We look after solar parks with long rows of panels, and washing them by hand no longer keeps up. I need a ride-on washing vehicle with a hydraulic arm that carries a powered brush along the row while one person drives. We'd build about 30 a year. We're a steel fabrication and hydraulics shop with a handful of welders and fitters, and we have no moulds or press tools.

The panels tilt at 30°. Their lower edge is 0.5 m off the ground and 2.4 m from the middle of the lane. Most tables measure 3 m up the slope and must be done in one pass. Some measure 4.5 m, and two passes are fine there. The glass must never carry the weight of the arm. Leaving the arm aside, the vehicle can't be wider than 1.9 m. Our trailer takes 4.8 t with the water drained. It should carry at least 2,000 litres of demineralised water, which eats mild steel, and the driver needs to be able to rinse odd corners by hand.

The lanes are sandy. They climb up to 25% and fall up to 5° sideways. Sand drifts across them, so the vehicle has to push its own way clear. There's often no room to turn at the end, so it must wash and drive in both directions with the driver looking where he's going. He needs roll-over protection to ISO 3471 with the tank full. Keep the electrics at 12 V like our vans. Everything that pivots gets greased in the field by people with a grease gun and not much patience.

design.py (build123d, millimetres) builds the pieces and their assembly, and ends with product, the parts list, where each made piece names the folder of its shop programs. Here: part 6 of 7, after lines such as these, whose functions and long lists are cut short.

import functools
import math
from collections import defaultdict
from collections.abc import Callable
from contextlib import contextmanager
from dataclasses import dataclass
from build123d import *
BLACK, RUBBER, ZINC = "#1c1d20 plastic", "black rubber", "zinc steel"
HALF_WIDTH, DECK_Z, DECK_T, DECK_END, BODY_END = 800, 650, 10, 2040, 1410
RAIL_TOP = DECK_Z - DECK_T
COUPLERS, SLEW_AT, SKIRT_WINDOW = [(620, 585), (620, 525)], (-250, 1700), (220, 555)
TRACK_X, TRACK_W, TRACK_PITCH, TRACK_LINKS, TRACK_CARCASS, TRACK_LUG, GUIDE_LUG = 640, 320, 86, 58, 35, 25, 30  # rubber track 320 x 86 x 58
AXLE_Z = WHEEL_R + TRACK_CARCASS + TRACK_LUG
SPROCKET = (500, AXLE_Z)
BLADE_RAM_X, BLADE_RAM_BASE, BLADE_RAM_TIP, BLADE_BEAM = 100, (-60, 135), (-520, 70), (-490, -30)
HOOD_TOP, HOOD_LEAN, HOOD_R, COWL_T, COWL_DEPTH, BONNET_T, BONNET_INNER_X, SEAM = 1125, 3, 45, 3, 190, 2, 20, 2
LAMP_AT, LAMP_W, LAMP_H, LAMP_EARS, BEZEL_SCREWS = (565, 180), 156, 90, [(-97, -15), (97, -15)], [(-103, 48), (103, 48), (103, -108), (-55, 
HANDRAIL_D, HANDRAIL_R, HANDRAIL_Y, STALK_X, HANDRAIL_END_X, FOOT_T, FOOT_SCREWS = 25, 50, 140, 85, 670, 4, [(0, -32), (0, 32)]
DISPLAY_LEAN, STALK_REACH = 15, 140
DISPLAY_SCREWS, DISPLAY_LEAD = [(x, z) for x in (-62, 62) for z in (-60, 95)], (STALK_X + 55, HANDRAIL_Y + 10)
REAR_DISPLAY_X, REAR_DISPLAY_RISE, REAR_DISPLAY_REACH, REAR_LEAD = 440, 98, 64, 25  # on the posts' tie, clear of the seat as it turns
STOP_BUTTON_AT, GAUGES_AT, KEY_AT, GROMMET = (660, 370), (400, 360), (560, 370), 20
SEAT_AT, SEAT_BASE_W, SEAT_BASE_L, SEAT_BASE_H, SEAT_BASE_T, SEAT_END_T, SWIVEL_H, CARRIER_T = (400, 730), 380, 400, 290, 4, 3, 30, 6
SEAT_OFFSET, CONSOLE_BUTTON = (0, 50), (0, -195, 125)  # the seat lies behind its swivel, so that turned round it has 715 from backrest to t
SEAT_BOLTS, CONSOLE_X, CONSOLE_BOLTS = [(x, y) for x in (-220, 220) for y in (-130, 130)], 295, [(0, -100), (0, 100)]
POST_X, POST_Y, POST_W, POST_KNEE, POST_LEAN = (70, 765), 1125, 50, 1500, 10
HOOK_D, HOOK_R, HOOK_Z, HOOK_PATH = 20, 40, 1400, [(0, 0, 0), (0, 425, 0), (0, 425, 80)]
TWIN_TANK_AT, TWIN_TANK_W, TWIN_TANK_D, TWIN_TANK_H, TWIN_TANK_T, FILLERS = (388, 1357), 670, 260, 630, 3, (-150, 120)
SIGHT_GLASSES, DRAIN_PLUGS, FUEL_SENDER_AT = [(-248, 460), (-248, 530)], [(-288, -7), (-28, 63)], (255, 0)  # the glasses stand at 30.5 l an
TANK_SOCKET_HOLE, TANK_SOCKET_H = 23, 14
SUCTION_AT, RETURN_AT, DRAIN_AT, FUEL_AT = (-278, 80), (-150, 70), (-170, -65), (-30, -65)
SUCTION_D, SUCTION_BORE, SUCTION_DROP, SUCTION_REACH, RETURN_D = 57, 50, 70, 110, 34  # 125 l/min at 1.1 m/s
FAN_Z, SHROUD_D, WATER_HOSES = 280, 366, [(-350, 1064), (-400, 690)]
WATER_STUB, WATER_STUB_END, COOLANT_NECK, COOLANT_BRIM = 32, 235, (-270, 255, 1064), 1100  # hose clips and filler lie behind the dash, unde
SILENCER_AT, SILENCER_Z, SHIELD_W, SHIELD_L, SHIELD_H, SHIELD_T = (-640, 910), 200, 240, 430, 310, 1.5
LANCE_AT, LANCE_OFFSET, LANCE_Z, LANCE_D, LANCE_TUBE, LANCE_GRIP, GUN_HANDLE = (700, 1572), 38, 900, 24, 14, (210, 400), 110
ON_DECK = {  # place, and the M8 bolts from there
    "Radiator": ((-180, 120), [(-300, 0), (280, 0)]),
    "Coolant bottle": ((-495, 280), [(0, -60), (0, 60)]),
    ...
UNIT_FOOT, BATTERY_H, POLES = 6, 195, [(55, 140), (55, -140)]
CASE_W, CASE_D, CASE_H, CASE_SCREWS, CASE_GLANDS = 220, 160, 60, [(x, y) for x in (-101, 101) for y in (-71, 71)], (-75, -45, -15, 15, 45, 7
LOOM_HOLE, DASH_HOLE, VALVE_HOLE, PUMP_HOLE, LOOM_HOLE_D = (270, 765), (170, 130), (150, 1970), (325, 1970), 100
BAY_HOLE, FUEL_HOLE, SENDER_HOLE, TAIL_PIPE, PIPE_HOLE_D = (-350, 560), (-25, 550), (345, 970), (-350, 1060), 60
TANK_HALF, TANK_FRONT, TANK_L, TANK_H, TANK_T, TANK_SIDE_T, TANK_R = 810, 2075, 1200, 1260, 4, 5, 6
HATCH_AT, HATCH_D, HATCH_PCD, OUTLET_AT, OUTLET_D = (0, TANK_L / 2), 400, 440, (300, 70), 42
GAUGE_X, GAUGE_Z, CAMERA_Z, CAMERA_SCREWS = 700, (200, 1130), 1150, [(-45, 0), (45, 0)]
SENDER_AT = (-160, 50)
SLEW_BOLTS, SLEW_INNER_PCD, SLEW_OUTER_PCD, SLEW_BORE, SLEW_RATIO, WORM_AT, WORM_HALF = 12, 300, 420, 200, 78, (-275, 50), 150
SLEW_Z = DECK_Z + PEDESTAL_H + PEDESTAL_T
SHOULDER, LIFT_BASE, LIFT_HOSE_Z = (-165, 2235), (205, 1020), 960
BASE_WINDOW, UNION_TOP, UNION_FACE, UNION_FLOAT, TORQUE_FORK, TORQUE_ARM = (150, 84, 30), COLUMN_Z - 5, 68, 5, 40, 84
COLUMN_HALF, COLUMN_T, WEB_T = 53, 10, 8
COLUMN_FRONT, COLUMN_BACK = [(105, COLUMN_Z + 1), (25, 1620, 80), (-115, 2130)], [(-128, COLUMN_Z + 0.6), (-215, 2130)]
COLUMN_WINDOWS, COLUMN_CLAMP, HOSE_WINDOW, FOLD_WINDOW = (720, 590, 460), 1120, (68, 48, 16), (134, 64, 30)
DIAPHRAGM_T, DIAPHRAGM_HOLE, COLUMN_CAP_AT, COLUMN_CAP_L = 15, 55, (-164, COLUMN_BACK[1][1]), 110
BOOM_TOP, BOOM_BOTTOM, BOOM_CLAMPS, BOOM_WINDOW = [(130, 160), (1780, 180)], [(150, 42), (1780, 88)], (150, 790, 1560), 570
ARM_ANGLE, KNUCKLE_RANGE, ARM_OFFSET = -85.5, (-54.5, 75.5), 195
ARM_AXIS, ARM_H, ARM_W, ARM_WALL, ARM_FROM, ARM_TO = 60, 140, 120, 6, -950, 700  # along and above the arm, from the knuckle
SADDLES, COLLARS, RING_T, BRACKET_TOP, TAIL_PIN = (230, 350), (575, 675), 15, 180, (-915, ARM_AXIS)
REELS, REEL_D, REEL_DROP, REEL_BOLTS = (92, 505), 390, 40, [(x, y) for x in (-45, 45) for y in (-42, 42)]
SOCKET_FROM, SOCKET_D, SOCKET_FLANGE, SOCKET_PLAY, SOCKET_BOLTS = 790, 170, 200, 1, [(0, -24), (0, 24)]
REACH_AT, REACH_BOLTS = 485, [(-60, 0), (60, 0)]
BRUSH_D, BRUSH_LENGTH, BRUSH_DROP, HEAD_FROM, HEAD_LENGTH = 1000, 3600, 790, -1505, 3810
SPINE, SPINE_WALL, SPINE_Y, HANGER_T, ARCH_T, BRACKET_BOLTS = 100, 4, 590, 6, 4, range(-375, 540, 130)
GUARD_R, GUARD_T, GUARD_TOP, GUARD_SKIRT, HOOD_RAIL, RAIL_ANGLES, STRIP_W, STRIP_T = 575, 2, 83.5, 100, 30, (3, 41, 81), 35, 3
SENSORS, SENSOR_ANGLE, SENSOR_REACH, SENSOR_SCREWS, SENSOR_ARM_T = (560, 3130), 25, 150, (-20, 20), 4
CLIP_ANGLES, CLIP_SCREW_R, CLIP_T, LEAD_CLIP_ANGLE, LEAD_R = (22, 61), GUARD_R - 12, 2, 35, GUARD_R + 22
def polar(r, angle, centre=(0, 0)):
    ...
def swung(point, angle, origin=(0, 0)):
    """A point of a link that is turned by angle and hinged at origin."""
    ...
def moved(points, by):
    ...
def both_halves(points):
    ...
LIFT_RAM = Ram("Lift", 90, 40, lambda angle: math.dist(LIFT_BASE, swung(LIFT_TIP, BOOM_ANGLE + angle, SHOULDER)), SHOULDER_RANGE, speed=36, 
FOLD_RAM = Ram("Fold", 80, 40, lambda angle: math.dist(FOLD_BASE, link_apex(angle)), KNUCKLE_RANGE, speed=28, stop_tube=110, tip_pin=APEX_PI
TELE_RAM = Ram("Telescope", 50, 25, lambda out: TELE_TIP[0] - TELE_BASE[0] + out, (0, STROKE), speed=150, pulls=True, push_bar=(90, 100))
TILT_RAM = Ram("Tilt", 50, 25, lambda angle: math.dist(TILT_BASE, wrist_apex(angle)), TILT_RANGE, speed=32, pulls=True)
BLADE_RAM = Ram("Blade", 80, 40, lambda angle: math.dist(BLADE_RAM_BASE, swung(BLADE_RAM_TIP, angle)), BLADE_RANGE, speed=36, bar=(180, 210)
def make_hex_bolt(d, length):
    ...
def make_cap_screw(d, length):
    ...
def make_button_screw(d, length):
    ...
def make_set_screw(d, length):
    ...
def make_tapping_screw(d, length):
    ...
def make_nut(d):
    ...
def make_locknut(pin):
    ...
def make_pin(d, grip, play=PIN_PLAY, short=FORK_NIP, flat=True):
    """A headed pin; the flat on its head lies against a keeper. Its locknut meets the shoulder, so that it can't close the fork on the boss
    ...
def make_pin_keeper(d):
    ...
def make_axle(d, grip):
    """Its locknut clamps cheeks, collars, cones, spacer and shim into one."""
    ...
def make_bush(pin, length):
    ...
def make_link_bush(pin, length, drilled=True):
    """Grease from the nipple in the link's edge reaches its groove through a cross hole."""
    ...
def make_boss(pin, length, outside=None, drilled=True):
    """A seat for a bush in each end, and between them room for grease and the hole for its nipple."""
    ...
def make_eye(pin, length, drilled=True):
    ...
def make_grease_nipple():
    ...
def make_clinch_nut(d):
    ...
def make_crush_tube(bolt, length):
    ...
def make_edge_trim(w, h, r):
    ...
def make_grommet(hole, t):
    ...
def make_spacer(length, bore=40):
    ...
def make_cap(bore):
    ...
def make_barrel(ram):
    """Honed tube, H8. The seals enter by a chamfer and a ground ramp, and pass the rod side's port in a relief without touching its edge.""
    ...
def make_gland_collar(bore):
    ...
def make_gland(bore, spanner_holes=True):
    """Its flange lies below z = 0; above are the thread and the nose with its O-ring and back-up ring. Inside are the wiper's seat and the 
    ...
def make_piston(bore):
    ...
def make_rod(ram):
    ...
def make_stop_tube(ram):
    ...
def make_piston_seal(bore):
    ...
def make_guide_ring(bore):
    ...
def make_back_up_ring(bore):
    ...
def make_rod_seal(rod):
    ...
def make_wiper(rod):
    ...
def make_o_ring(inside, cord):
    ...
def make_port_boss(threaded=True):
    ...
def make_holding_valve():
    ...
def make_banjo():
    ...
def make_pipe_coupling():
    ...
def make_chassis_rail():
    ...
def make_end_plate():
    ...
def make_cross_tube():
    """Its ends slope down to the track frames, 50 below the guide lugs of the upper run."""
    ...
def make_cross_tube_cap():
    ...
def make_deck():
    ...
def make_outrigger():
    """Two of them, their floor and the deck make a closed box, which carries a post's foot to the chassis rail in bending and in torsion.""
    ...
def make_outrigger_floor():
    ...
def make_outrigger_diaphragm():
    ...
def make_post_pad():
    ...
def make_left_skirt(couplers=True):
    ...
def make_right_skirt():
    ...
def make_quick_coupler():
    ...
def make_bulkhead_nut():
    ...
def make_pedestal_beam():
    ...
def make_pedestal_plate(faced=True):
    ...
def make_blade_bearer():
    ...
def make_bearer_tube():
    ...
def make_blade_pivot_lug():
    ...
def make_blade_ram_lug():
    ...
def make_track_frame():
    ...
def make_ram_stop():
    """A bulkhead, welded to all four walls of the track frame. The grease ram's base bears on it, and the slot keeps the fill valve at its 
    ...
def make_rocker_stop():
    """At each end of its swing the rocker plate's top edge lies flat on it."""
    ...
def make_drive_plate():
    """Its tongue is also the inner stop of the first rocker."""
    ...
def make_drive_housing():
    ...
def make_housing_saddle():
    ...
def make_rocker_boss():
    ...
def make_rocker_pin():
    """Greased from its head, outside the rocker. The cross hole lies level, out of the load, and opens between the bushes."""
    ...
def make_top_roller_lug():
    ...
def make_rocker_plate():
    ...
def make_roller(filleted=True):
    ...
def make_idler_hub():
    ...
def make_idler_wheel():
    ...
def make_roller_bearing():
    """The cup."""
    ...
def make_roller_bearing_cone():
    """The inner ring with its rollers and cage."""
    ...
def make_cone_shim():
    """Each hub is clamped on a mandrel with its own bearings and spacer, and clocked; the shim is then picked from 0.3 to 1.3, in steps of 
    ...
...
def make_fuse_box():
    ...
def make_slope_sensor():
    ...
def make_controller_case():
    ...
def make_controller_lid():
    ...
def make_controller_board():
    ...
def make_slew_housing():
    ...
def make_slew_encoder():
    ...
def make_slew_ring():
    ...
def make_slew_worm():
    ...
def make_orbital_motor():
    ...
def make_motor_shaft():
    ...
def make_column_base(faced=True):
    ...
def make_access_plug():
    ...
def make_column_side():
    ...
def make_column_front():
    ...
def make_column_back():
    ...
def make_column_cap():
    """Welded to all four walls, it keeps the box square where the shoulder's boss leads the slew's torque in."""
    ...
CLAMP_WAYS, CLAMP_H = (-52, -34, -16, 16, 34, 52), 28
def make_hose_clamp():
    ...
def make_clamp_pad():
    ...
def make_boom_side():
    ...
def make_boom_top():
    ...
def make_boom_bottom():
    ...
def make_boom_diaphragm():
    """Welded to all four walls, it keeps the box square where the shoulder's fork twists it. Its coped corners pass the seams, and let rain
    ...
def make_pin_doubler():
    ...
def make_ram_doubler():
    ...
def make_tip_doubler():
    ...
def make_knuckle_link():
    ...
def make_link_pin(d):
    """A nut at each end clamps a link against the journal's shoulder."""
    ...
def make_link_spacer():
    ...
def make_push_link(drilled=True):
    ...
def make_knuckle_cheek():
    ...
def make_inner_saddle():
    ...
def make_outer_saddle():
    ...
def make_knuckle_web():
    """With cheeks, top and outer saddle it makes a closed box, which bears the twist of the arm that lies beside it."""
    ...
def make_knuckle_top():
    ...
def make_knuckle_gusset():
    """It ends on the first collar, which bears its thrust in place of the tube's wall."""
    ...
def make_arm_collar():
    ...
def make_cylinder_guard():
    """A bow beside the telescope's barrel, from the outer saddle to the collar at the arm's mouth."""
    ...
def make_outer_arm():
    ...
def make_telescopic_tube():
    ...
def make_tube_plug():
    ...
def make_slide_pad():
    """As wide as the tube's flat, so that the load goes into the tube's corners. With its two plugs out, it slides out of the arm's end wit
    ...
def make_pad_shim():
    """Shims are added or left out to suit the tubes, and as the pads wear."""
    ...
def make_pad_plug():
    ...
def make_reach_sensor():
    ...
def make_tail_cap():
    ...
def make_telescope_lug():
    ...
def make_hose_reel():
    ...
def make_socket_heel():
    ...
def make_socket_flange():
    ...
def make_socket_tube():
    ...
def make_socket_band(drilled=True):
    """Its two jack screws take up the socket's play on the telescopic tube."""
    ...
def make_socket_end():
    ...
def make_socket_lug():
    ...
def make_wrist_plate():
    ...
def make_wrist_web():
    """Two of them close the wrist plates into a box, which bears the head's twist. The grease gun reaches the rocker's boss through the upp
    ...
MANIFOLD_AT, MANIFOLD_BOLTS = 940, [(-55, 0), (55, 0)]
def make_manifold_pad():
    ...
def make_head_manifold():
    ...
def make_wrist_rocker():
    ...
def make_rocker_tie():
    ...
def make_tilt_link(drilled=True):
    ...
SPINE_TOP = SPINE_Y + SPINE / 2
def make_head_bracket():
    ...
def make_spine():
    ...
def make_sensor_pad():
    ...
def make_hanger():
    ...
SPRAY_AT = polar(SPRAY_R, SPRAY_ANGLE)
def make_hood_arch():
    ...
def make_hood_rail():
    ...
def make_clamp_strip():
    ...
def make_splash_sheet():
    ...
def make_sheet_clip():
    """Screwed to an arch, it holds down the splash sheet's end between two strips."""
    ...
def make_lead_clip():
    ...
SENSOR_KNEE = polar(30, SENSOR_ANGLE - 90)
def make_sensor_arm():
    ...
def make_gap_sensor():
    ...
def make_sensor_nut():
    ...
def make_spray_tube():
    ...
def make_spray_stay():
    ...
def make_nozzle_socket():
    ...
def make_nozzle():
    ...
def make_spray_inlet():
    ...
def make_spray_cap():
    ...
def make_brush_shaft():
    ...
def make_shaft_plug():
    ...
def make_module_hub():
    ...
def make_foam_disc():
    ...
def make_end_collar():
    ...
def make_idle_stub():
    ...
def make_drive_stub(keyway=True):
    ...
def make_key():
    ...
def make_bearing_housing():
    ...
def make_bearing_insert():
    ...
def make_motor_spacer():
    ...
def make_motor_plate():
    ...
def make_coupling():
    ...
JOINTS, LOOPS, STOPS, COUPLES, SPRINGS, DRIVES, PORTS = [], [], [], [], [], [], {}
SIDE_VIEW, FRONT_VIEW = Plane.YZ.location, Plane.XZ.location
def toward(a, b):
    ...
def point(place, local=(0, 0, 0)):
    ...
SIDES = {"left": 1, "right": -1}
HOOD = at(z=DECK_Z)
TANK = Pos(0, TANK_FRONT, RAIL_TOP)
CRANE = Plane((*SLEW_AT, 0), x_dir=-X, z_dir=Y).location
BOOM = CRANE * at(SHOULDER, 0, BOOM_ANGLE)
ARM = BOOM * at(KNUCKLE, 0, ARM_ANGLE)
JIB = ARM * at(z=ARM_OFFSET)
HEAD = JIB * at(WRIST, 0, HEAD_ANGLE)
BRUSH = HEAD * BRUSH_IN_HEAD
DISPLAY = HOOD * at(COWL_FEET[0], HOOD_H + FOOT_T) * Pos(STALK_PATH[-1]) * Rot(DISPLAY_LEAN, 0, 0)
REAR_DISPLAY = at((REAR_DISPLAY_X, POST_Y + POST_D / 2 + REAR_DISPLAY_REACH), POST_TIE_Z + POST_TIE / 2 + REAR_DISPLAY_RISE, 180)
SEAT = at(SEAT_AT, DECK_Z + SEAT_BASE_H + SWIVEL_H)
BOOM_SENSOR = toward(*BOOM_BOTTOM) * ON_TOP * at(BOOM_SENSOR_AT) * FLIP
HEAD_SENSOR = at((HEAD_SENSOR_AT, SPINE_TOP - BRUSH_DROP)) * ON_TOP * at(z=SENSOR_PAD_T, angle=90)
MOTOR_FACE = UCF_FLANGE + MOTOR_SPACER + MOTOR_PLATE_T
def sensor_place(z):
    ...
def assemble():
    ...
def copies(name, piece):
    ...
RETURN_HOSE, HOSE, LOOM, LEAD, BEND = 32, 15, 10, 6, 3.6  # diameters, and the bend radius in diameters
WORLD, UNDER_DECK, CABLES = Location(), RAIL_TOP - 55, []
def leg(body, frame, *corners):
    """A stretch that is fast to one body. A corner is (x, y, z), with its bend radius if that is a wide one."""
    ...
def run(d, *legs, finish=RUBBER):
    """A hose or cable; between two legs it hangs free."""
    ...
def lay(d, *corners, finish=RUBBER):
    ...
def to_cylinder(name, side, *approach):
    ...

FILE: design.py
def engine_lines():
    for (x, z), y, end in zip(WATER_HOSES, (340, 300), ((-250, 380, 1030), (-298, 320, 730))):
        lay(WATER_STUB, (x, WATER_STUB_END, z), (x, y, z), end)
    bottle = ON_DECK["Coolant bottle"][0]
    lay(8, (COOLANT_NECK[0] - 21, COOLANT_NECK[1], COOLANT_BRIM - 10), (-400, COOLANT_NECK[1], COOLANT_BRIM - 10), (*bottle, COOLANT_BRIM - 30), (*bottle, DECK_Z + 335))  # overflow
    lay(45, (-560, 1195, 985), (-600, 1040, 1060), (-600, 570, 1060), (-448, 570, 985))  # air cleaner to turbocharger
    can = DECK_Z + SILENCER_Z
    lay(40, (-385, 680, 970), (-385, 880, 970), (-570, 880, can + 40), finish="steel")  # turbocharger to silencer
    lay(40, (-560, TAIL_PIPE[1], can), (*TAIL_PIPE, can), (*TAIL_PIPE, 310), finish="steel")
    (suction, back, drain, fuel), nipple, inlet = moved([SUCTION_AT, RETURN_AT, DRAIN_AT, FUEL_AT], TWIN_TANK_AT), DECK_Z - 30, DECK_Z - SUCTION_DROP
    lay(HOSE, (*fuel, nipple), (*fuel, 530), (fuel[0], FUEL_HOLE[1], 540), (*FUEL_HOLE, 540), (*FUEL_HOLE, 750))  # fuel feed and return as one line
    lay(63, (suction[0] - SUCTION_REACH, suction[1], inlet), (-135, suction[1] + 11, inlet))  # suction, bore 50
    lay(32, (-10, suction[1] - 30, inlet), (-90, 1360, inlet - 20))  # its branch to the charge pumps, bore 25
    lay(HOSE, (-90, 1175, 625), (-35, 1175, 625), (-35, 1280, 625), (-90, 1280, 625))  # case drain, from pump to pump
    lay(20, (-90, 1310, 625), (0, 1310, 625), (100, drain[1], 552), (*drain, 552), (*drain, nipple))  # and on to the tank
    cooler, riser = ON_DECK["Oil cooler"][0][1], (VALVE_HOLE[0] - 28, VALVE_HOLE[1] + 5)
    lay(RETURN_HOSE, (112, 1755, 745), (100, 1830, 800), (10, 1962, 830))  # valve to filter
    lay(RETURN_HOSE, (38, 1995, 835), (*riser, 800), (*riser, 470), (130, 1800, 470), (153, 300, 505), (153, 110, 505), (153, 110, 760), (183, cooler, 880), (183, cooler, 1015), (80, cooler, 1015))  # filter to cooler
    lay(RETURN_HOSE, (75, cooler, 830), (187, 110, 830), (187, 110, 505), (187, 1000, 505), (*back, 505), (*back, nipple))  # cooler to tank
    for k, y in enumerate((1447, 1529, 1678), -1):  # the gear pump's sections to the valve, the third by way of its unloading valve
        x = PUMP_HOLE[0] - 24 * k
        lay(20, (-180, y, 529), (-180, y, 455), (-70, y + 45, 455), (50, y + 45, 565), (x, y + 45, 565), (x, PUMP_HOLE[1], 565), (x, PUMP_HOLE[1], 830), (x, 1820, 830), (x, 1755, 760))
    for dy in (-25, 25):  # the closed circuit of each track
        lay(22, (-90, 1125 + dy, 560), (42 + dy, 1125 + dy, 545), (42 + dy, 950, 540), (250 - dy, SPROCKET[0] - dy, AXLE_Z), (TRACK_X - 235, SPROCKET[0] - dy, AXLE_Z))
        lay(22, (-180 + dy, 1325, 505), (-180 + dy, 1325, AXLE_Z), (-180 + dy, SPROCKET[0] - dy, AXLE_Z), (235 - TRACK_X, SPROCKET[0] - dy, AXLE_Z))
    for side in SIDES.values():  # a travel motor's brake, two-speed and drain lines as one
        hole = (DASH_HOLE[0] + 7 * side, DASH_HOLE[1] + 34)
        lay(12, (265 + 15 * side, 105, 700), (265 + 15 * side, hole[1], 700), (*hole, 700), (*hole, 515), (hole[0], 260, 515), (180 * side, SPROCKET[0], AXLE_Z + 32), (side * (TRACK_X - 235), SPROCKET[0], AXLE_Z + 32))


def valve_port(section, side):
    (x, y), _ = ON_DECK["Boom valve"]
    return (x - 21 + VALVE_SECTIONS[section], y + 28 * side, DECK_Z + 138)


def deck_lines():
    for side in (-1, 1):
        x, y, z = valve_port(0, side)
        lay(HOSE, (x, y, z), (x, y, 880 - 9 * side), (x - 60, 2005 - 9 * side, 880), (-350, 2005 - 9 * side, 880), (-525 + 18 * side, 1925, 1000), (-525 + 18 * side, 1925, SLEW_Z + WORM_AT[1] + 52))  # slew motor
        x, y, z = valve_port(7, side)
        lay(HOSE, (x, y, z), (x, y, 880), (600, 1600 + 22 * side, 880), (600, 1600 + 22 * side, 780))  # water pump's motor

        def forward(section, lane):
            x, y, z = valve_port(section, side)
            hole = (VALVE_HOLE[0] + 9 + lane, VALVE_HOLE[1] - 14 - 9 * side)
            return (x, y, z), (x, y, 880 - 9 * side), (*hole, 880 - 9 * side), (*hole, 450 + 9 * side), (240 + lane, 1700, 450 + 9 * side), (240 + lane, 900, 450 + 9 * side)

        body, valve, _ = PORTS["Blade"]
        x, z = BLADE_RAM_X + 125 * side, 348 - 32 * side
        bight = [(20, -12, -188), (105, -12, -188), (105, -12, -296), (105, 98, -296)] if side > 0 else [(20, 60, 62), (105, 85, 62), (105, 85, 180), (90, -95, 180)]
        run(HOSE, leg("carrier", WORLD, *forward(5, -9), (x, 420, 350 + 12 * side), (x, 200, z), (x, 60, z)), leg(body, valve, *bight, (45, 95 * side, 15), (45, 36 * side, 15)))
        x, z = COUPLERS[side < 0]
        lay(HOSE, *forward(6, 9), (300, 290 + 9 * side, 385), (440, 260 + 9 * side, 385), (x - 60, 170 + 9 * side, 385), (x, 170 + 9 * side, z), (x, 20, z))  # front couplers
    lay(38, (OUTLET_AT[0] + 48, 2028, 710), (492, 2021, 710), finish="#d9d6c0 plastic")  # tank to strainer
    lay(38, (562, 1990, 730), (690, 1990, 730), (690, 1850, 730), finish="#d9d6c0 plastic")  # strainer to pump
    hook = HOOK_Z + (HOOK_D + HOSE) / 2
    turns = [(POST_X[1] + dx * r, 1500 + 4.2 * k, hook - r + dz * r, r) for k, (dx, dz) in enumerate([(-1, -1), (-1, 1), (1, 1), (1, -1)] * 3) for r in [200 + 12 * (k // 4)]]
    gun = (LANCE_AT[0] + LANCE_OFFSET + GUN_HANDLE - 18, LANCE_AT[1])
    lay(HOSE, (712, 1720, 850), (790, 1720, 850), (790, 1498, 850), (790, 1498, 1010), *turns[:-1], (turns[-1][0], gun[1], 800, 80), (*gun, 800, 80), (*gun, LANCE_Z + 10))  # hand lance hose
    top = RAIL_TOP + TANK_H + 20
    lay(40, (-150, 2125, top), (560, 2125, top), (750, 2030, top + 30), (750, 2030, 1020), (795, 1720, 1020), (795, 1960, top + 60), (700, 2400, top + 4), (240, 2660, top + 4), finish="#e6dfb8 plastic")  # filling hose


def through_union(start, row, side, d=HOSE):
    """Lays a line as far as its port on the rotary union; gives where it leaves the rotor, as (outward, to the rear)."""
    x, y, z = 42 - 10 * side, SLEW_AT[1] + 22 * (row - 2), DECK_Z + 60 + 20 * side
    lay(d, *start, (x, y, start[-1][2]), (x, y, z), (SLEW_AT[0] + UNION_FACE, y, z))
    return 54 - 27 * row, 14 * side


def crane_lines():
    def from_valve(section, side):
        x, y, z = valve_port(section, side)
        return (x, y, z), (x, y, 880 + 9 * side)

    for name, (body, valve, spacing) in PORTS.items():
        end = [(spacing - 150, 0, 13), (spacing - 75, 0, 72), (spacing, 0, 72), (spacing, 0, 27)] if name == FOLD_RAM.name else [(spacing - 13, 0, 13)]
        run(12, leg(body, valve, (70, 0, 13), *end), finish=ZINC)  # steel pipe to the rod's side
    back, top = CRANE * toward(*COLUMN_BACK), BOOM * toward(*BOOM_TOP)
    lying, through_cap = WEB_T + CLAMP_H / 2, moved([(-4, 22), (44, 65)], COLUMN_CAP_AT)

    def to_knuckle(u, z, way):
        """Out of the column's back, round the shoulder and along the boom. Beyond the last clamp it is loose, and its detour is the slack for the knuckle."""
        window, rotor = COLUMN_WINDOWS[CLAMP_WAYS[3:].index(abs(way))], [point(back.inverse() * CRANE, (u, UNION_TOP + rise, z)) for rise in (0, 100)]
        out = (window - 90 - u, -80 - u, 0.8 * z), (window + 12, lying, 0.8 * z), (window + 100, lying, way)
        return (leg("column", back, *rotor, (330, -110 - u, z), *out, (COLUMN_CLAMP + 70, lying, way, 80), (COLUMN_CLAMP + 165, 135, way)),
                leg("boom", top, (-190, 100, way), (40, lying, way, 300), (BOOM_CLAMPS[-1] + 40, lying, way)))

    def to_reel(reel, way, angle):
        hub = polar(70, angle, (REELS[reel], ARM_AXIS - REEL_DROP))
        low, high, rear = BRACKET_TOP + 18, BRACKET_TOP + 46, ARM_OFFSET + ARM_W / 2 + 153
        return leg("arm", ARM, (-15, low + 14, way), (hub[0] - 15, low, way), (hub[0], high, ARM_OFFSET + 60), (hub[0], high, rear + 20), (*hub, rear))

    for side in (-1, 1):
        u, z = through_union(from_valve(1, side), 0, side)
        run(HOSE, leg("column", CRANE, (u, UNION_TOP, z), (u, LIFT_HOSE_Z, z), (220, LIFT_HOSE_Z, z)), to_cylinder("Lift", side, (-30, 11 * side, 15)))
        u, z = through_union(from_valve(2, side), 1, side)
        run(HOSE, leg("column", CRANE, (u, UNION_TOP, z), (u - 20, 1240, z), (-25, 1650, z), *[(*p, z) for p in through_cap]),
            leg("boom", BOOM, (78, 10, z), (105, 100, z), (BOOM_WINDOW - 70, 100, z), (BOOM_WINDOW + 70, 10, z)), to_cylinder("Fold", side, (-60, 11 * side, 15)))
        way, tail = 16 * side, ARM_AXIS + ARM_H / 2 + lying
        run(HOSE, *to_knuckle(*through_union(from_valve(3, side), 2, side), way),
            leg("arm", ARM, (20, 215, way), (190 - way, 200, way), (190 - way, 200, ARM_OFFSET - way), (-100, tail, ARM_OFFSET - way), (-830 + way, tail, ARM_OFFSET - way),
                (-830 + way, tail, ARM_OFFSET + 125), (-830 + way, -133, ARM_OFFSET + 125), (-750, -133, ARM_OFFSET + 11 * side), (-655, -133, ARM_OFFSET + 11 * side)))
        run(HOSE, *to_knuckle(*through_union(from_valve(4, side), 3, side), 34 * side), to_reel(0, 34 * side, 90 + 20 * side))  # oil to the head and back
    run(HOSE, *to_knuckle(*through_union([(668, 1720, 850), (560, 1777, 905)], 4, 1), 52), to_reel(1, 52, 110))  # water
    riser = (VALVE_HOLE[0] + 2, VALVE_HOLE[1] + 25)
    loom = [*from_controller(0), *rearward(305, UNDER_DECK + 20), (*riser, UNDER_DECK + 20), (*riser, 855)]
    run(LOOM, *to_knuckle(*through_union(loom, 4, -1, LOOM), -52), to_reel(1, -52, 70))
    run(LEAD, leg("column", CRANE, (27, UNION_TOP, 0), (7, 1240, 0), (-25, 1650, 0), *[(*p, 0) for p in through_cap]),
        leg("boom", BOOM, (78, 10, 0), (105, 100, 0), (BOOM_WINDOW - 30, 100, 0), (BOOM_WINDOW - 30, 36, 0), point(BOOM_SENSOR, (30, 0, 15))))  # the boom's slope sensor
    box = ARM_OFFSET - 62
    run(LEAD, leg("arm", ARM, (400, 203, -52), (400, 262, -40), (REACH_AT - 30, 262, -20), (REACH_AT - 30, 165, 0), (REACH_AT - 30, 165, box)))  # the loom's branch to the reach sensor
    run(2, leg("arm", JIB, (REACH_AT + 48, 164, -40), (COLLARS[1] + 20, 164, -40)), leg("slider", JIB, (MANIFOLD_AT - 85, 164, -40), (MANIFOLD_AT - 75, 164, -40)), finish="steel")  # its draw wire, of which the spring drum inside pays out 1500
    manifold = ARM_AXIS + SOCKET_D / 2 + 32
    for d, reel, z, port in ((HOSE, 0, 132, -34), (HOSE, 0, 148, -18), (HOSE, 1, 164, 18), (LOOM, 1, 180, 32)):
        r, centre = 131 + d / 2, ARM_AXIS - REEL_DROP
        wound = [(REELS[reel] + ds * (r + 3.8 * k), centre + dn * (r + 3.8 * k), z, 2 * r) for k, (ds, dn) in enumerate([(1, 1), (1, -1), (-1, -1), (-1, 1)] * 2)]
        run(d, leg("arm", JIB, (REELS[reel], centre + r, z), *wound, (REELS[1] + 60, 186, z), (REELS[1] + 140, 186, z)), leg("slider", JIB, (MANIFOLD_AT - 112, manifold, port), (MANIFOLD_AT - 105, manifold, port)))


def head_lines():
    manifold, spine = ARM_AXIS + SOCKET_D / 2 + 32, SPINE_TOP + WEB_T + CLAMP_H / 2

    def round_the_wrist(port, z, coupler=30):
        return leg("slider", JIB, (MANIFOLD_AT + 75 + coupler, manifold, port), (1120, manifold, port), (1230, manifold - 20, z), (1380, -40, z))

    def down_the_spine(z, lane):
        return (-z, spine + 7, 1270), (-z, spine, 1060), (lane, spine, 900), (lane, spine, 150)

    plug = point(HEAD_SENSOR, (-20, 25, 18))
    run(LEAD, leg("slider", JIB, (MANIFOLD_AT + 75, manifold + 12, 0), (1130, manifold + 12, 0), (1280, 105, 20), (1490, 105, 20), (1490, 215, 20), (1540, 215, 20)),
        leg("head", HEAD, (125, 0, plug[2]), (55, -30, plug[2]), (90, *plug[1:]), plug), finish="#9a9ea1 plastic")  # the head's slope sensor, with its slack over the wrist pin
    for side in (-1, 1):
        run(HOSE, leg("slider", JIB, (893 + 10 * side, manifold, 45), (893 + 10 * side, manifold, 125), (860 + 10 * side, -40, 125), (720, -140 - 10 * side, 110)),
            to_cylinder("Tilt", side, (-140 + 10 * side, 75, 5), (-120 + 10 * side, 11 * side, 15)))
        z, lane, port = 110 + 9 * side, -16 * side, -MOTOR_FACE - 72
        run(HOSE, round_the_wrist(26 + 8 * side, z), leg("head", BRUSH, *down_the_spine(z, lane), (lane, spine + 15, port, 180), (lane, 52, port)))
        z, lane, inlet = 74 - 9 * side, 34 * side, (side * SPRAY_AT[0], SPRAY_AT[1])
        run(HOSE, round_the_wrist(-26 - 8 * side, z), leg("head", BRUSH, *down_the_spine(z, lane), (lane, spine + 10, -110), (*inlet, -130), (*inlet, HANGER_T - 53)))
        for k, along in enumerate(SENSORS if side > 0 else [HEAD_LENGTH - s for s in SENSORS[::-1]]):
            z, plug = 132 + 7 * (2 * k + (side < 0)), Vector(point(sensor_place(0), (SENSOR_REACH, SENSOR_KNEE[1] + SENSOR_ARM_T + 55)))
            over_hood = [polar(GUARD_R + 26, angle) for angle in (72, 56)] + [swung((LEAD_R, y), LEAD_CLIP_ANGLE) for y in (80, -25)] + [(plug.X, plug.Y + 70), (plug.X, plug.Y)]
            run(LEAD, round_the_wrist(z - 143, z, 0), leg("head", BRUSH, (-z, spine + 7, 1270), (-z, spine + 12, 1000), (side * 85, spine + 12, 960), (side * (85 + 8 * k), 600, 960 + (60 if k else -60)),
                                                       (side * (85 + 8 * k), 600, along), *[(side * x, y, along) for x, y in over_hood]), finish="#9a9ea1 plastic")


def from_controller(gland):
    (x, y), _ = ON_DECK["Controller case"]
    dx, hole = CASE_GLANDS[gland], (LOOM_HOLE[0] - 9 + 8 * gland, LOOM_HOLE[1] - 16 + 10 * gland)
    return (x + dx, y + CASE_D / 2 - 12, DECK_Z + 40), (x + dx, hole[1], DECK_Z + 40), (*hole, DECK_Z + 40), (*hole, UNDER_DECK + 20 - 12 * gland)


def rearward(x, z):
    """Along the underside of the deck, and below the outriggers."""
    return (x, 880, z), (x, 985, 552), (x, 1290, 552), (x, 1400, z), (x, 1850, z)

def wiring():
    (x, y), _ = ON_DECK["Controller case"]
    plugs = ([(56, -43), (46, 41)], [(-41, 41), (18, 41)], [(-18, -44)], [(-2, -45)], [(14, -45)], [(-76, -17), (-74, -1), (65, 41), (-70, -45)])  # J6 J10, J3 J4, J5, J8, J9, J1 J2 J11 J12
    for gland, sockets in enumerate(plugs):  # cores from each gland to their plugs on the board
        for sx, sy in sockets:
            lay(3, (x + CASE_GLANDS[gland], y + CASE_D / 2 - 12, DECK_Z + 40), (x + CASE_GLANDS[gland], y + 55, DECK_Z + 44), (x + sx, y + sy, DECK_Z + 48), (x + sx, y + sy, DECK_Z + 26))
    coils = ON_DECK["Boom valve"][0][1]
    lay(LOOM, *from_controller(1), *rearward(290, UNDER_DECK + 8), (VALVE_HOLE[0] + 24, 1988, UNDER_DECK + 8), (VALVE_HOLE[0] + 24, 1988, 800), (160, coils + 75, 800), (175, coils + 75, 731),
        (460, coils + 75, 731), (460, coils - 75, 731), (125, coils - 75, 731))

    def to_dash(lane, z):
        return (LOOM_HOLE[0] + lane, 300, z), (DASH_HOLE[0] + lane, DASH_HOLE[1] + 18, z)

    def to_display(dx):
        hole = (DISPLAY_LEAD[0] + dx, DISPLAY_LEAD[1])
        return (*hole, 615), (*hole, HOOD_TOP + 45), (60, 275 + dx, HOOD_TOP + 45), (STALK_X - STALK_REACH + 5 * dx, 275 + dx, HOOD_TOP + 45), point(DISPLAY, (5 * dx, 23 + dx, -78))

    lay(LEAD, *from_controller(2), (LOOM_HOLE[0] - 24, 300, UNDER_DECK - 4), (DISPLAY_LEAD[0] + 3, DISPLAY_LEAD[1], UNDER_DECK - 4), *to_display(3))
    fuse_x, fuse_y = ON_DECK["Fuse box"][0]
    lay(LOOM, *from_controller(5)[:1], (x + CASE_GLANDS[5], fuse_y - 45, DECK_Z + 36))
    sender, (slope, _), riser = point(TANK * FRONT_VIEW, (*SENDER_AT, 65)), ON_DECK["Slope sensor"], (VALVE_HOLE[0] + 36, VALVE_HOLE[1])
    encoder = (SLEW_AT[0] + WORM_AT[0] - 29, SLEW_AT[1] - WORM_HALF - 30, SLEW_Z + WORM_AT[1])
    lay(LEAD, *from_controller(3), *rearward(277, UNDER_DECK), (*riser, UNDER_DECK), (*riser, 680), (riser[0], 1925, 680), (-90, 1925, 680), (-110, *sender[1:]), (sender[0] + 6, *sender[1:]))  # CAN to the level sender,
    lay(LEAD, (sender[0] - 6, *sender[1:]), (-200, *sender[1:]), (-240, slope[1], 665), (slope[0] + 30, slope[1], 665))  # the slope sensor
    lay(LEAD, (slope[0] - 30, slope[1], 665), (-620, slope[1], 655), (-620, encoder[1], 655), (-620, *encoder[1:]), encoder)  # and the slew encoder

    def from_fuses(k):
        hole = polar(28, 60 + 40 * k, LOOM_HOLE)
        return (fuse_x - 75, fuse_y + 10 * k, DECK_Z + 36), (hole[0] - 10, fuse_y + 10 * k, DECK_Z + 50), (*hole, DECK_Z + 75), (*hole, UNDER_DECK - 20 - 12 * k)

    def to_bay(k, dx):
        z = UNDER_DECK - 20 - 12 * k
        return *from_fuses(k), (LOOM_HOLE[0] - 30, 215 - dx, z), (BAY_HOLE[0] + dx, 215 - dx, z), (BAY_HOLE[0] + dx, BAY_HOLE[1], z)

    (plus_x, plus_y), minus_at = moved(POLES, ON_DECK["Battery"][0])
    plus, minus, red = (plus_x + 31, plus_y, DECK_Z + BATTERY_H + 26), (*minus_at, DECK_Z + BATTERY_H + 18), "#c0281e plastic"
    lay(LOOM, plus, (*plus[:2], 915), (-490, 600, 915), (-470, 700, 785), (-380, 700, 785), finish=red)  # to the starter
    lay(LOOM, minus, (*minus[:2], 915), (-480, 400, 915), (-460, 490, 750), (-298, 490, 750))  # to the crankcase
    lay(8, (-355, 450, 840), (-355, 600, 840), (-345, 660, 800), finish=red)  # alternator to starter
    for k, dx, pole, finish in ((3, -12, plus, red), (2, -2, minus, RUBBER)):  # the fuse box's supply and return
        lay(8, *to_bay(k, dx), (BAY_HOLE[0] + dx, BAY_HOLE[1], 700 + dx), (-520, BAY_HOLE[1] - dx, 700 + dx), (-520, BAY_HOLE[1] - dx, 890), (pole[0] + 9, pole[1], pole[2] - 5), finish=finish)
    lay(LOOM, *to_bay(4, 9), (BAY_HOLE[0] + 9, BAY_HOLE[1], 720), (-298, BAY_HOLE[1], 720))  # engine loom
    dash = COWL_DEPTH - 35
    lay(LOOM, *from_fuses(0), *to_dash(12, UNDER_DECK - 20), (DASH_HOLE[0] + 12, 150, 900), (300, dash - 5, 1010), (GAUGES_AT[0], dash - 5, DECK_Z + GAUGES_AT[1]), (KEY_AT[0], dash - 5, DECK_Z + KEY_AT[1]),
        (STOP_BUTTON_AT[0], dash - 5, DECK_Z + STOP_BUTTON_AT[1]))
    lay(8, *from_fuses(1), *to_dash(26, UNDER_DECK - 32), (DASH_HOLE[0] + 26, 148, 764), (250, 70, 764), (580, 70, 764))  # pilot and reversing valves
    (sender_x, sender_y), top, wall = moved([FUEL_SENDER_AT], TWIN_TANK_AT)[0], DECK_Z + UNIT_FOOT + TWIN_TANK_H + TANK_SOCKET_H + SENDER_HEAD - 10, TWIN_TANK_AT[1] - TWIN_TANK_D / 2 - 4
    lay(LEAD, *from_fuses(1), (SENDER_HOLE[0], 860, UNDER_DECK - 32), (*SENDER_HOLE, UNDER_DECK), (*SENDER_HOLE, 680), (480, 1100, 655), (480, wall, 655), (480, wall, top),
        (sender_x, wall + 50, top), (sender_x, sender_y - 9, top))  # fuel sender; its two cores run on to the gauge in the dash's loom
    lamp = point(HOOD * COWL_FACE.location, (*LAMP_AT, -65))
    lay(LEAD, *from_fuses(2), *to_dash(-6, UNDER_DECK - 44), (DASH_HOLE[0] - 6, 148, lamp[2]), (lamp[0] + 20, 135, lamp[2]), (lamp[0] + 20, *lamp[1:]))
    lay(LEAD, (lamp[0] - 20, *lamp[1:]), *both_halves([(lamp[0] - 20, 105, lamp[2]), (450, 105, lamp[2]), (430, 22, 680)]), (20 - lamp[0], *lamp[1:]))
    rear = TANK_FRONT + TANK_L
    lay(LEAD, *to_display(-3)[::-1], (150, 800, 615), *rearward(318, 615), (240, 1900, 622), (240, 2200, 615), (0, 3200, 580), (0, rear + 8, 580), (0, rear + 8, RAIL_TOP + CAMERA_Z - 100), (0, rear + 25, RAIL_TOP + CAMERA_Z - 22))  # camera
    branch = (SENDER_HOLE[0] - 6, SENDER_HOLE[1] + 5)
    lay(LEAD, (318, 878, 615), (*branch, 615), (*branch, 680), (REAR_DISPLAY_X, 1110, 655), (REAR_DISPLAY_X, wall, 655), (REAR_DISPLAY_X, wall, 1250),
        point(REAR_DISPLAY, (0, REAR_LEAD, -150)), point(REAR_DISPLAY, (0, REAR_LEAD, -78)))  # its branch to the rear display
    hole, gland = polar(30, 330, LOOM_HOLE), from_controller(4)[0]
    for d, side, lane, start in ((8, 1, 0, [(610, 105, 690), (610, 160, 690), (260, 160, 720), (202, 138, 720), (202, 138, 532), (*hole, 520), (*hole, 800)]),  # the travel joystick's pilot lines as one
                                 (8, -1, 0, [(fuse_x, fuse_y, DECK_Z + 75), (fuse_x, fuse_y, 800)]),  # stop button, seat switch and console switches
                                 (LEAD, 1, 10, [(fuse_x + 20, fuse_y, DECK_Z + 75), (fuse_x + 20, fuse_y, 800)]),  # lance button
                                 (LEAD, -1, 10, [gland, (gland[0], 770, gland[2]), (gland[0], 770, 800)])):  # the boom joystick's CAN lead
        bore, behind = (SEAT_AT[0] + 12 * side, SEAT_AT[1] + lane), SEAT_OFFSET[1] + 200 + lane
        run(d, leg("carrier", WORLD, *start, (*bore, 800), (*bore, 850)),
            leg("seat", SEAT, (12 * side, lane, -20), (12 * side, lane, 17), *[(side * x, y, 17) for x, y in ((180 - lane, lane), (180 - lane, behind), (CONSOLE_X + lane, behind), (CONSOLE_X + lane, SEAT_OFFSET[1] + 120))]))
    lay(8, (550, 105, 690), (550, 138, 690), (208, 127, 690), (208, 127, 606), (20, 950, 606), (20, 1125, 610), (-75, 1125, 610), (-75, 1125, 680), (-135, 1125, 680))  # the pilot supply and the lines to the pumps' servos as one
    lay(8, (-180, 1165, 675), (-180, 1275, 675))


def lay_cables():
    engine_lines()
    deck_lines()
    crane_lines()
    head_lines()
    wiring()
    return CABLES


if __name__ == "__main__":
    assemble()
    assembly = Compound(children=[
        *copies("Chassis rail", make_chassis_rail()),  # Chassis rail
        *copies("End plate", make_end_plate()),  # End plate
        *copies("Cross tube", make_cross_tube()),  # Cross tube
        *copies("Cross tube cap", make_cross_tube_cap()),  # Cross tube cap
        *copies("Track frame", make_track_frame()),  # Track frame
        *copies("Ram stop", make_ram_stop()),  # Ram stop
        *copies("Drive plate", make_drive_plate()),  # Drive plate
        *copies("Drive housing", make_drive_housing()),  # Drive housing
        *copies("Housing saddle", make_housing_saddle()),  # Housing saddle
        *copies("Top roller lug", make_top_roller_lug()),  # Top roller lug
        *copies("Rocker stop", make_rocker_stop()),  # Rocker stop
        *copies("Rocker boss", make_rocker_boss()),  # Rocker boss
        *copies("Blade bearer", make_blade_bearer()),  # Blade bearer
        *copies("Bearer tube", make_bearer_tube()),  # Bearer tube
        *copies("Blade pivot lug", make_blade_pivot_lug()),  # Blade pivot lug
        *copies("Pin keeper 40", make_pin_keeper(40)),  # Pin keeper 40
        *copies("Blade ram lug", make_blade_ram_lug()),  # Blade ram lug
        *copies("Spacer 22", make_spacer(22)),  # Spacer 22
        *copies("Outrigger", make_outrigger()),  # Outrigger
        *copies("Outrigger floor", make_outrigger_floor()),  # Outrigger floor
        *copies("Outrigger diaphragm", make_outrigger_diaphragm()),  # Outrigger diaphragm
        *copies("Post pad", make_post_pad()),  # Post pad
        *copies("Deck", make_deck()),  # Deck
        *copies("Left skirt", make_left_skirt()),  # Left skirt
        *copies("Right skirt", make_right_skirt()),  # Right skirt
        *copies("Pedestal beam", make_pedestal_beam()),  # Pedestal beam
        *copies("Pedestal plate", make_pedestal_plate()),  # Pedestal plate
        *copies("Hood cleat", make_hood_cleat()),  # Hood cleat
        *copies("Upright cleat", make_upright_cleat()),  # Upright cleat
        *copies("Stay lug", make_stay_lug()),  # Stay lug
        *copies("Grommet 100x10", make_grommet(100, 10)),  # Grommet 100x10
        *copies("Grommet 60x10", make_grommet(60, 10)),  # Grommet 60x10
        *copies("Grommet 30x10", make_grommet(30, 10)),  # Grommet 30x10
        *copies("Blade barrel", make_barrel(BLADE_RAM)),  # Blade barrel
        *copies("Cap 80", make_cap(80)),  # Cap 80
        *copies("Gland collar 80", make_gland_collar(80)),  # Gland collar 80
        *copies("Port boss", make_port_boss()),  # Port boss
        *copies("Eye 40x60", make_eye(40, 60)),  # Eye 40x60
        *copies("Grease nipple", make_grease_nipple()),  # Grease nipple
        *copies("Bush 40x25", make_bush(40, 25)),  # Bush 40x25
        *copies("Blade rod", make_rod(BLADE_RAM)),  # Blade rod
        *copies("Gland 80", make_gland(80)),  # Gland 80
        *copies("Rod seal 50", make_rod_seal(50)),  # Rod seal 50
        *copies("Back-up ring 80", make_back_up_ring(80)),  # Back-up ring 80
        *copies("O ring 75x3", make_o_ring(75, 3)),  # O ring 75x3
        *copies("Wiper 50", make_wiper(50)),  # Wiper 50
        *copies("O ring 22x3", make_o_ring(22, 3)),  # O ring 22x3
        *copies("Piston 80", make_piston(80)),  # Piston 80
        *copies("Guide ring 80", make_guide_ring(80)),  # Guide ring 80
        *copies("Piston seal 80", make_piston_seal(80)),  # Piston seal 80
        *copies("Cap screw M20x50", make_cap_screw(20, 50)),  # Cap screw M20x50
        *copies("Holding valve", make_holding_valve()),  # Holding valve
        *copies("Banjo", make_banjo()),  # Banjo
        *copies("Pipe coupling", make_pipe_coupling()),  # Pipe coupling
        *copies("Pin 40x126", make_pin(40, 126)),  # Pin 40x126
        *copies("Locknut 40", make_locknut(40)),  # Locknut 40
        *copies("Blade beam", make_blade_beam()),  # Blade beam
        *copies("Blade arm", make_blade_arm()),  # Blade arm
        *copies("Blade rod lug", make_blade_rod_lug()),  # Blade rod lug
        *copies("Ram guard", make_ram_guard()),  # Ram guard
        *copies("Mouldboard", make_mouldboard()),  # Mouldboard
        *copies("Blade rib", make_blade_rib()),  # Blade rib
        *copies("Blade brace", make_blade_brace()),  # Blade brace
        *copies("Cutting edge", make_cutting_edge()),  # Cutting edge
        *copies("Pin 40x92", make_pin(40, 92)),  # Pin 40x92
        *copies("Bush 25x25", make_bush(25, 25)),  # Bush 25x25
        *copies("Rocker plate", make_rocker_plate()),  # Rocker plate
        *copies("Pin keeper 25", make_pin_keeper(25)),  # Pin keeper 25
        *copies("Roller", make_roller()),  # Roller
        *copies("Cone spacer", make_cone_spacer()),  # Cone spacer
        *copies("Cone shim", make_cone_shim()),  # Cone shim
        *copies("Roller bearing", make_roller_bearing()),  # Roller bearing
        *copies("Roller bearing cone", make_roller_bearing_cone()),  # Roller bearing cone
        *copies("Roller seal", make_roller_seal()),  # Roller seal
        *copies("Seal collar", make_seal_collar()),  # Seal collar
        *copies("Axle 25x170", make_axle(25, 170)),  # Axle 25x170
        *copies("Axle 25x190", make_axle(25, 190)),  # Axle 25x190
        *copies("Locknut 25", make_locknut(25)),  # Locknut 25
        *copies("Pin 25x170", make_rocker_pin()),  # Pin 25x170
        *copies("Grease ram", make_grease_ram()),  # Grease ram
        *copies("Recoil spring", make_recoil_spring()),  # Recoil spring
        *copies("Yoke tube", make_yoke_tube()),  # Yoke tube
        *copies("Yoke guide", make_yoke_guide()),  # Yoke guide
        *copies("Spring seat", make_spring_seat()),  # Spring seat
        *copies("Yoke bridge", make_yoke_bridge()),  # Yoke bridge
        *copies("Yoke cheek", make_yoke_cheek()),  # Yoke cheek
        *copies("Spring plate", make_spring_plate()),  # Spring plate
        *copies("Tie rod", make_tie_rod()),  # Tie rod
        *copies("Idler hub", make_idler_hub()),  # Idler hub
        *copies("Idler wheel", make_idler_wheel()),  # Idler wheel
        *copies("Travel motor", make_travel_motor()),  # Travel motor
        *copies("Travel hub", make_travel_hub()),  # Travel hub
        *copies("Hex bolt M12x35", make_hex_bolt(12, 35)),  # Hex bolt M12x35
        *copies("Sprocket", make_sprocket()),  # Sprocket
        *copies("Hex bolt M12x45", make_hex_bolt(12, 45)),  # Hex bolt M12x45
        *copies("Rubber track", make_rubber_track()),  # Rubber track
        *copies("Engine mount", make_engine_mount()),  # Engine mount
        *copies("Engine", make_engine()),  # Engine
        *copies("Travel pump", make_travel_pump()),  # Travel pump
        *copies("Gear pump", make_gear_pump()),  # Gear pump
        *copies("Hex bolt M10x25", make_hex_bolt(10, 25)),  # Hex bolt M10x25
        *copies("Radiator", make_radiator()),  # Radiator
        *copies("Coolant bottle", make_coolant_bottle()),  # Coolant bottle
        *copies("Fan shroud", make_fan_shroud()),  # Fan shroud
        *copies("Hex bolt M8x16", make_hex_bolt(8, 16)),  # Hex bolt M8x16
        *copies("Oil cooler", make_oil_cooler()),  # Oil cooler
        *copies("Battery", make_battery()),  # Battery
        *copies("Silencer", make_silencer()),  # Silencer
        *copies("Heat shield", make_heat_shield()),  # Heat shield
        *copies("Air cleaner", make_air_cleaner()),  # Air cleaner
        *copies("Pilot valve", make_pilot_valve()),  # Pilot valve
        *copies("Reversing valve", make_reversing_valve()),  # Reversing valve
        *copies("Boom valve", make_boom_valve()),  # Boom valve
        *copies("Water pump", make_water_pump()),  # Water pump
        *copies("Strainer", make_strainer()),  # Strainer
        *copies("Return filter", make_return_filter()),  # Return filter
        *copies("Slope sensor", make_slope_sensor()),  # Slope sensor
        *copies("Fuse box", make_fuse_box()),  # Fuse box
        *copies("Controller case", make_controller_case()),  # Controller case
        *copies("Terminal fuse", make_terminal_fuse()),  # Terminal fuse
        *copies("Controller board", make_controller_board()),  # Controller board
        *copies("Cap screw M3x8", make_cap_screw(3, 8)),  # Cap screw M3x8
        *copies("Controller lid", make_controller_lid()),  # Controller lid
        *copies("Cap screw M4x12", make_cap_screw(4, 12)),  # Cap screw M4x12
        *copies("Twin tank shell", make_twin_tank_shell()),  # Twin tank shell
        *copies("Twin tank wall", make_twin_tank_wall()),  # Twin tank wall
        *copies("Twin tank floor", make_twin_tank_floor()),  # Twin tank floor
        *copies("Oil baffle", make_oil_baffle()),  # Oil baffle
        *copies("Suction elbow", make_suction_elbow()),  # Suction elbow
        *copies("Return diffuser", make_return_diffuser()),  # Return diffuser
        *copies("Tank nipple", make_tank_nipple()),  # Tank nipple
        *copies("Filler", make_filler()),  # Filler
        *copies("Tank socket", make_tank_socket()),  # Tank socket
        *copies("Drain plug", make_drain_plug()),  # Drain plug
        *copies("Sight glass", make_sight_glass()),  # Sight glass
        *copies("Fuel sender", make_fuel_sender()),  # Fuel sender
        *copies("Cleanout ring", make_cleanout_ring()),  # Cleanout ring
        *copies("Cleanout gasket", make_cleanout_gasket()),  # Cleanout gasket
        *copies("Cleanout cover", make_cleanout_cover()),  # Cleanout cover
        *copies("Quick coupler", make_quick_coupler()),  # Quick coupler
        *copies("Bulkhead nut", make_bulkhead_nut()),  # Bulkhead nut
        *copies("Rotary union", make_rotary_union()),  # Rotary union
        *copies("Union rotor", make_union_rotor()),  # Union rotor
        *copies("Slew housing", make_slew_housing()),  # Slew housing
        *copies("Slew encoder", make_slew_encoder()),  # Slew encoder
        *copies("Slew ring", make_slew_ring()),  # Slew ring
        *copies("Slew worm", make_slew_worm()),  # Slew worm
        *copies("Cap screw M16x100", make_cap_screw(16, 100)),  # Cap screw M16x100
        *copies("Orbital motor", make_orbital_motor()),  # Orbital motor
        *copies("Motor shaft", make_motor_shaft()),  # Motor shaft
        *copies("Cap screw M12x30", make_cap_screw(12, 30)),  # Cap screw M12x30
        *copies("Column front", make_column_front()),  # Column front
        *copies("Column side", make_column_side()),  # Column side
        *copies("Column back", make_column_back()),  # Column back
        *copies("Column base", make_column_base()),  # Column base
        *copies("Column cap", make_column_cap()),  # Column cap
        *copies("Boss 40x132", make_boss(40, 132)),  # Boss 40x132
        *copies("Access plug", make_access_plug()),  # Access plug
        *copies("Hose clamp", make_hose_clamp()),  # Hose clamp
        *copies("Cap screw M6x35", make_cap_screw(6, 35)),  # Cap screw M6x35
        *copies("Grommet 55x15", make_grommet(DIAPHRAGM_HOLE, DIAPHRAGM_T)),  # Grommet 55x15
        *copies("Edge trim 68x48x16", make_edge_trim(68, 48, 16)),  # Edge trim 68x48x16
        *copies("Hex bolt M16x65", make_hex_bolt(16, 65)),  # Hex bolt M16x65
        *copies("Boom bottom", make_boom_bottom()),  # Boom bottom
        *copies("Boom side", make_boom_side()),  # Boom side
        *copies("Boom top", make_boom_top()),  # Boom top
        *copies("Boom diaphragm", make_boom_diaphragm()),  # Boom diaphragm
        *copies("Pin doubler", make_pin_doubler()),  # Pin doubler
        *copies("Ram doubler", make_ram_doubler()),  # Ram doubler
        *copies("Tip doubler", make_tip_doubler()),  # Tip doubler
        *copies("Spacer 36", make_spacer(36)),  # Spacer 36
        *copies("Boss 40x192", make_boss(40, 192)),  # Boss 40x192
        *copies("Edge trim 134x64x30", make_edge_trim(134, 64, 30)),  # Edge trim 134x64x30
        *copies("Pin 40x166", make_pin(40, 166)),  # Pin 40x166
        *copies("Lift barrel", make_barrel(LIFT_RAM)),  # Lift barrel
        *copies("Cap 90", make_cap(90)),  # Cap 90
        *copies("Gland collar 90", make_gland_collar(90)),  # Gland collar 90
        *copies("Lift rod", make_rod(LIFT_RAM)),  # Lift rod
        *copies("Gland 90", make_gland(90)),  # Gland 90
        *copies("Back-up ring 90", make_back_up_ring(90)),  # Back-up ring 90
        *copies("O ring 85x3", make_o_ring(85, 3)),  # O ring 85x3
        *copies("Lift stop tube", make_stop_tube(LIFT_RAM)),  # Lift stop tube
        *copies("Piston 90", make_piston(90)),  # Piston 90
        *copies("Guide ring 90", make_guide_ring(90)),  # Guide ring 90
        *copies("Piston seal 90", make_piston_seal(90)),  # Piston seal 90
        *copies("Outer arm", make_outer_arm()),  # Outer arm
        *copies("Inner saddle", make_inner_saddle()),  # Inner saddle
        *copies("Outer saddle", make_outer_saddle()),  # Outer saddle
        *copies("Knuckle cheek", make_knuckle_cheek()),  # Knuckle cheek
        *copies("Knuckle web", make_knuckle_web()),  # Knuckle web
        *copies("Knuckle top", make_knuckle_top()),  # Knuckle top
        *copies("Knuckle gusset", make_knuckle_gusset()),  # Knuckle gusset
        *copies("Arm collar", make_arm_collar()),  # Arm collar
        *copies("Cylinder guard", make_cylinder_guard()),  # Cylinder guard
        *copies("Telescope lug", make_telescope_lug()),  # Telescope lug
        *copies("Clamp pad", make_clamp_pad()),  # Clamp pad
        *copies("Pad plug", make_pad_plug()),  # Pad plug
        *copies("Pad shim", make_pad_shim()),  # Pad shim
        *copies("Slide pad", make_slide_pad()),  # Slide pad
        *copies("Reach sensor", make_reach_sensor()),  # Reach sensor
        *copies("Telescopic tube", make_telescopic_tube()),  # Telescopic tube
        *copies("Tube plug", make_tube_plug()),  # Tube plug
        *copies("Tail cap", make_tail_cap()),  # Tail cap
        *copies("Pin 25x120", make_pin(25, 120)),  # Pin 25x120
        *copies("Socket tube", make_socket_tube()),  # Socket tube
        *copies("Socket heel", make_socket_heel()),  # Socket heel
        *copies("Socket band", make_socket_band()),  # Socket band
        *copies("Hex bolt M10x55", make_hex_bolt(10, 55)),  # Hex bolt M10x55
        *copies("Socket flange", make_socket_flange()),  # Socket flange
        *copies("Socket end", make_socket_end()),  # Socket end
        *copies("Socket lug", make_socket_lug()),  # Socket lug
        *copies("Wrist plate", make_wrist_plate()),  # Wrist plate
        *copies("Wrist web", make_wrist_web()),  # Wrist web
        *copies("Manifold pad", make_manifold_pad()),  # Manifold pad
        *copies("Boss 25x98", make_boss(25, 98)),  # Boss 25x98
        *copies("Head manifold", make_head_manifold()),  # Head manifold
        *copies("Cap screw M8x50", make_cap_screw(8, 50)),  # Cap screw M8x50
        *copies("Hex bolt M16x35", make_hex_bolt(16, 35)),  # Hex bolt M16x35
        *copies("Telescope barrel", make_barrel(TELE_RAM)),  # Telescope barrel
        *copies("Cap 50", make_cap(50)),  # Cap 50
        *copies("Gland collar 50", make_gland_collar(50)),  # Gland collar 50
        *copies("Eye 25x70", make_eye(25, 70)),  # Eye 25x70
        *copies("Telescope rod", make_rod(TELE_RAM)),  # Telescope rod
        *copies("Gland 50", make_gland(50)),  # Gland 50
        *copies("Rod seal 35", make_rod_seal(35)),  # Rod seal 35
        *copies("Back-up ring 50", make_back_up_ring(50)),  # Back-up ring 50
        *copies("O ring 45x3", make_o_ring(45, 3)),  # O ring 45x3
        *copies("Wiper 35", make_wiper(35)),  # Wiper 35
        *copies("O ring 14x3", make_o_ring(14, 3)),  # O ring 14x3
        *copies("Piston 50", make_piston(50)),  # Piston 50
        *copies("Guide ring 50", make_guide_ring(50)),  # Guide ring 50
        *copies("Piston seal 50", make_piston_seal(50)),  # Piston seal 50
        *copies("Cap screw M12x40", make_cap_screw(12, 40)),  # Cap screw M12x40
        *copies("Pin 25x92", make_pin(25, 92)),  # Pin 25x92
        *copies("Hose reel", make_hose_reel()),  # Hose reel
        *copies("Hex bolt M6x12", make_hex_bolt(6, 12)),  # Hex bolt M6x12
        *copies("Boss 40x104", make_boss(40, 104)),  # Boss 40x104
        *copies("Push link", make_push_link()),  # Push link
        *copies("Bush 50x15", make_link_bush(50, 15)),  # Bush 50x15
        *copies("Fold barrel", make_barrel(FOLD_RAM)),  # Fold barrel
        *copies("Fold rod", make_rod(FOLD_RAM)),  # Fold rod
        *copies("Eye 50x60", make_eye(50, 60)),  # Eye 50x60
        *copies("Bush 50x25", make_bush(50, 25)),  # Bush 50x25
        *copies("Fold stop tube", make_stop_tube(FOLD_RAM)),  # Fold stop tube
        *copies("Link spacer", make_link_spacer()),  # Link spacer
        *copies("Knuckle link", make_knuckle_link()),  # Knuckle link
        *copies("Link pin 40", make_link_pin(40)),  # Link pin 40
        *copies("Link pin 50", make_link_pin(50)),  # Link pin 50
        *copies("Rocker tie", make_rocker_tie()),  # Rocker tie
        *copies("Wrist rocker", make_wrist_rocker()),  # Wrist rocker
        *copies("Spine", make_spine()),  # Spine
        *copies("Sensor pad", make_sensor_pad()),  # Sensor pad
        *copies("Hanger", make_hanger()),  # Hanger
        *copies("Hood arch", make_hood_arch()),  # Hood arch
        *copies("Hood rail", make_hood_rail()),  # Hood rail
        *copies("Spray stay", make_spray_stay()),  # Spray stay
        *copies("Crush tube 100", make_crush_tube(12, 100)),  # Crush tube 100
        *copies("Head bracket", make_head_bracket()),  # Head bracket
        *copies("Hex bolt M12x140", make_hex_bolt(12, 140)),  # Hex bolt M12x140
        *copies("Nut M12", make_nut(12)),  # Nut M12
        *copies("Spray tube", make_spray_tube()),  # Spray tube
        *copies("Nozzle socket", make_nozzle_socket()),  # Nozzle socket
        *copies("Spray inlet", make_spray_inlet()),  # Spray inlet
        *copies("Spray cap", make_spray_cap()),  # Spray cap
        *copies("Nozzle", make_nozzle()),  # Nozzle
        *copies("Set screw M6x8", make_set_screw(6, 8)),  # Set screw M6x8
        *copies("Splash sheet", make_splash_sheet()),  # Splash sheet
        *copies("Sensor arm", make_sensor_arm()),  # Sensor arm
        *copies("Button screw M6x16", make_button_screw(6, 16)),  # Button screw M6x16
        *copies("Nut M6", make_nut(6)),  # Nut M6
        *copies("Gap sensor", make_gap_sensor()),  # Gap sensor
        *copies("Sensor nut", make_sensor_nut()),  # Sensor nut
        *copies("Lead clip", make_lead_clip()),  # Lead clip
        *copies("Sheet clip", make_sheet_clip()),  # Sheet clip
        *copies("Clamp strip", make_clamp_strip()),  # Clamp strip
        *copies("Tapping screw 4.8x16", make_tapping_screw(4.8, 16)),  # Tapping screw 4.8x16
        *copies("Brush shaft", make_brush_shaft()),  # Brush shaft
        *copies("Shaft plug", make_shaft_plug()),  # Shaft plug
        *copies("Module hub", make_module_hub()),  # Module hub
        *copies("Foam disc", make_foam_disc()),  # Foam disc
        *copies("End collar", make_end_collar()),  # End collar
        *copies("Drive stub", make_drive_stub()),  # Drive stub
        *copies("Cap screw M10x35", make_cap_screw(10, 35)),  # Cap screw M10x35
        *copies("Idle stub", make_idle_stub()),  # Idle stub
        *copies("Bearing housing", make_bearing_housing()),  # Bearing housing
        *copies("Bearing insert", make_bearing_insert()),  # Bearing insert
        *copies("Set screw M8x6", make_set_screw(8, 6)),  # Set screw M8x6
        *copies("Hex bolt M12x40", make_hex_bolt(12, 40)),  # Hex bolt M12x40
        *copies("Key", make_key()),  # Key
        *copies("Coupling", make_coupling()),  # Coupling
        *copies("Motor spacer", make_motor_spacer()),  # Motor spacer
        *copies("Motor plate", make_motor_plate()),  # Motor plate
        *copies("Hex bolt M12x200", make_hex_bolt(12, 200)),  # Hex bolt M12x200
        *copies("Set screw M8x20", make_set_screw(8, 20)),  # Set screw M8x20
        *copies("Tilt link", make_tilt_link()),  # Tilt link
        *copies("Bush 25x10", make_link_bush(25, 10)),  # Bush 25x10
        *copies("Tilt barrel", make_barrel(TILT_RAM)),  # Tilt barrel
        *copies("Tilt rod", make_rod(TILT_RAM)),  # Tilt rod
        *copies("Tread plate", make_tread_plate()),  # Tread plate
        *copies("Button screw M6x12", make_button_screw(6, 12)),  # Button screw M6x12
        *copies("Bonnet", make_bonnet()),  # Bonnet
        *copies("Bonnet side", make_bonnet_side()),  # Bonnet side
        *copies("Bonnet ear", make_bonnet_ear()),  # Bonnet ear
        *copies("Bonnet rib", make_bonnet_rib()),  # Bonnet rib
        *copies("Bonnet buffer", make_bonnet_buffer()),  # Bonnet buffer
        *copies("Hinge leaf", make_hinge_leaf()),  # Hinge leaf
        *copies("Hinge flap", make_hinge_flap()),  # Hinge flap

        *copies("Latch housing", make_latch_housing()),  # Latch housing
        *copies("Latch handle", make_latch_handle()),  # Latch handle
        *copies("Latch cam", make_latch_cam()),  # Latch cam
        *copies("Stay rod", make_stay_rod()),  # Stay rod
        *copies("Stay tube", make_stay_tube()),  # Stay tube
        *copies("Shoulder screw", make_shoulder_screw()),  # Shoulder screw
        *copies("Clinch nut M6", make_clinch_nut(6)),  # Clinch nut M6
        *copies("Bonnet end", make_bonnet_end()),  # Bonnet end
        *copies("Button screw M6x10", make_button_screw(6, 10)),  # Button screw M6x10
        *copies("Cowl", make_cowl()),  # Cowl
        *copies("Cowl corner", make_cowl_corner()),  # Cowl corner
        *copies("Dash panel", make_dash_panel()),  # Dash panel
        *copies("Access cover", make_access_cover()),  # Access cover
        *copies("Stop button", make_stop_button()),  # Stop button
        *copies("Key switch", make_key_switch()),  # Key switch
        *copies("Engine gauge", make_engine_gauge()),  # Engine gauge
        *copies("Grille", make_grille()),  # Grille
        *copies("Grille mesh", make_grille_mesh()),  # Grille mesh
        *copies("Grille flange", make_grille_flange()),  # Grille flange
        *copies("Lamp bezel", make_lamp_bezel()),  # Lamp bezel
        *copies("Headlamp", make_headlamp()),  # Headlamp
        *copies("Headlamp lens", make_headlamp_lens()),  # Headlamp lens
        *copies("Display stalk", make_display_stalk()),  # Display stalk
        *copies("Handrail", make_handrail()),  # Handrail
        *copies("Rail foot", make_rail_foot()),  # Rail foot
        *copies("Display hood", make_display_hood()),  # Display hood
        *copies("Display visor", make_display_visor()),  # Display visor
        *copies("Display bracket", make_display_bracket()),  # Display bracket
        *copies("Display", make_display()),  # Display
        *copies("Mirror arm", make_mirror_arm()),  # Mirror arm
        *copies("Grommet 20x3", make_grommet(20, 3)),  # Grommet 20x3
        *copies("Mirror", make_mirror()),  # Mirror
        *copies("Button screw M8x12", make_button_screw(8, 12)),  # Button screw M8x12
        *copies("Bumper", make_bumper()),  # Bumper
        *copies("Bumper hoop", make_bumper_hoop()),  # Bumper hoop
        *copies("Bumper spacer", make_bumper_spacer()),  # Bumper spacer
        *copies("Hoop plug", make_hoop_plug()),  # Hoop plug
        *copies("Lower grille", make_lower_grille()),  # Lower grille
        *copies("Lower mesh", make_lower_mesh()),  # Lower mesh
        *copies("Hex bolt M12x80", make_hex_bolt(12, 80)),  # Hex bolt M12x80
        *copies("Seat base", make_seat_base()),  # Seat base
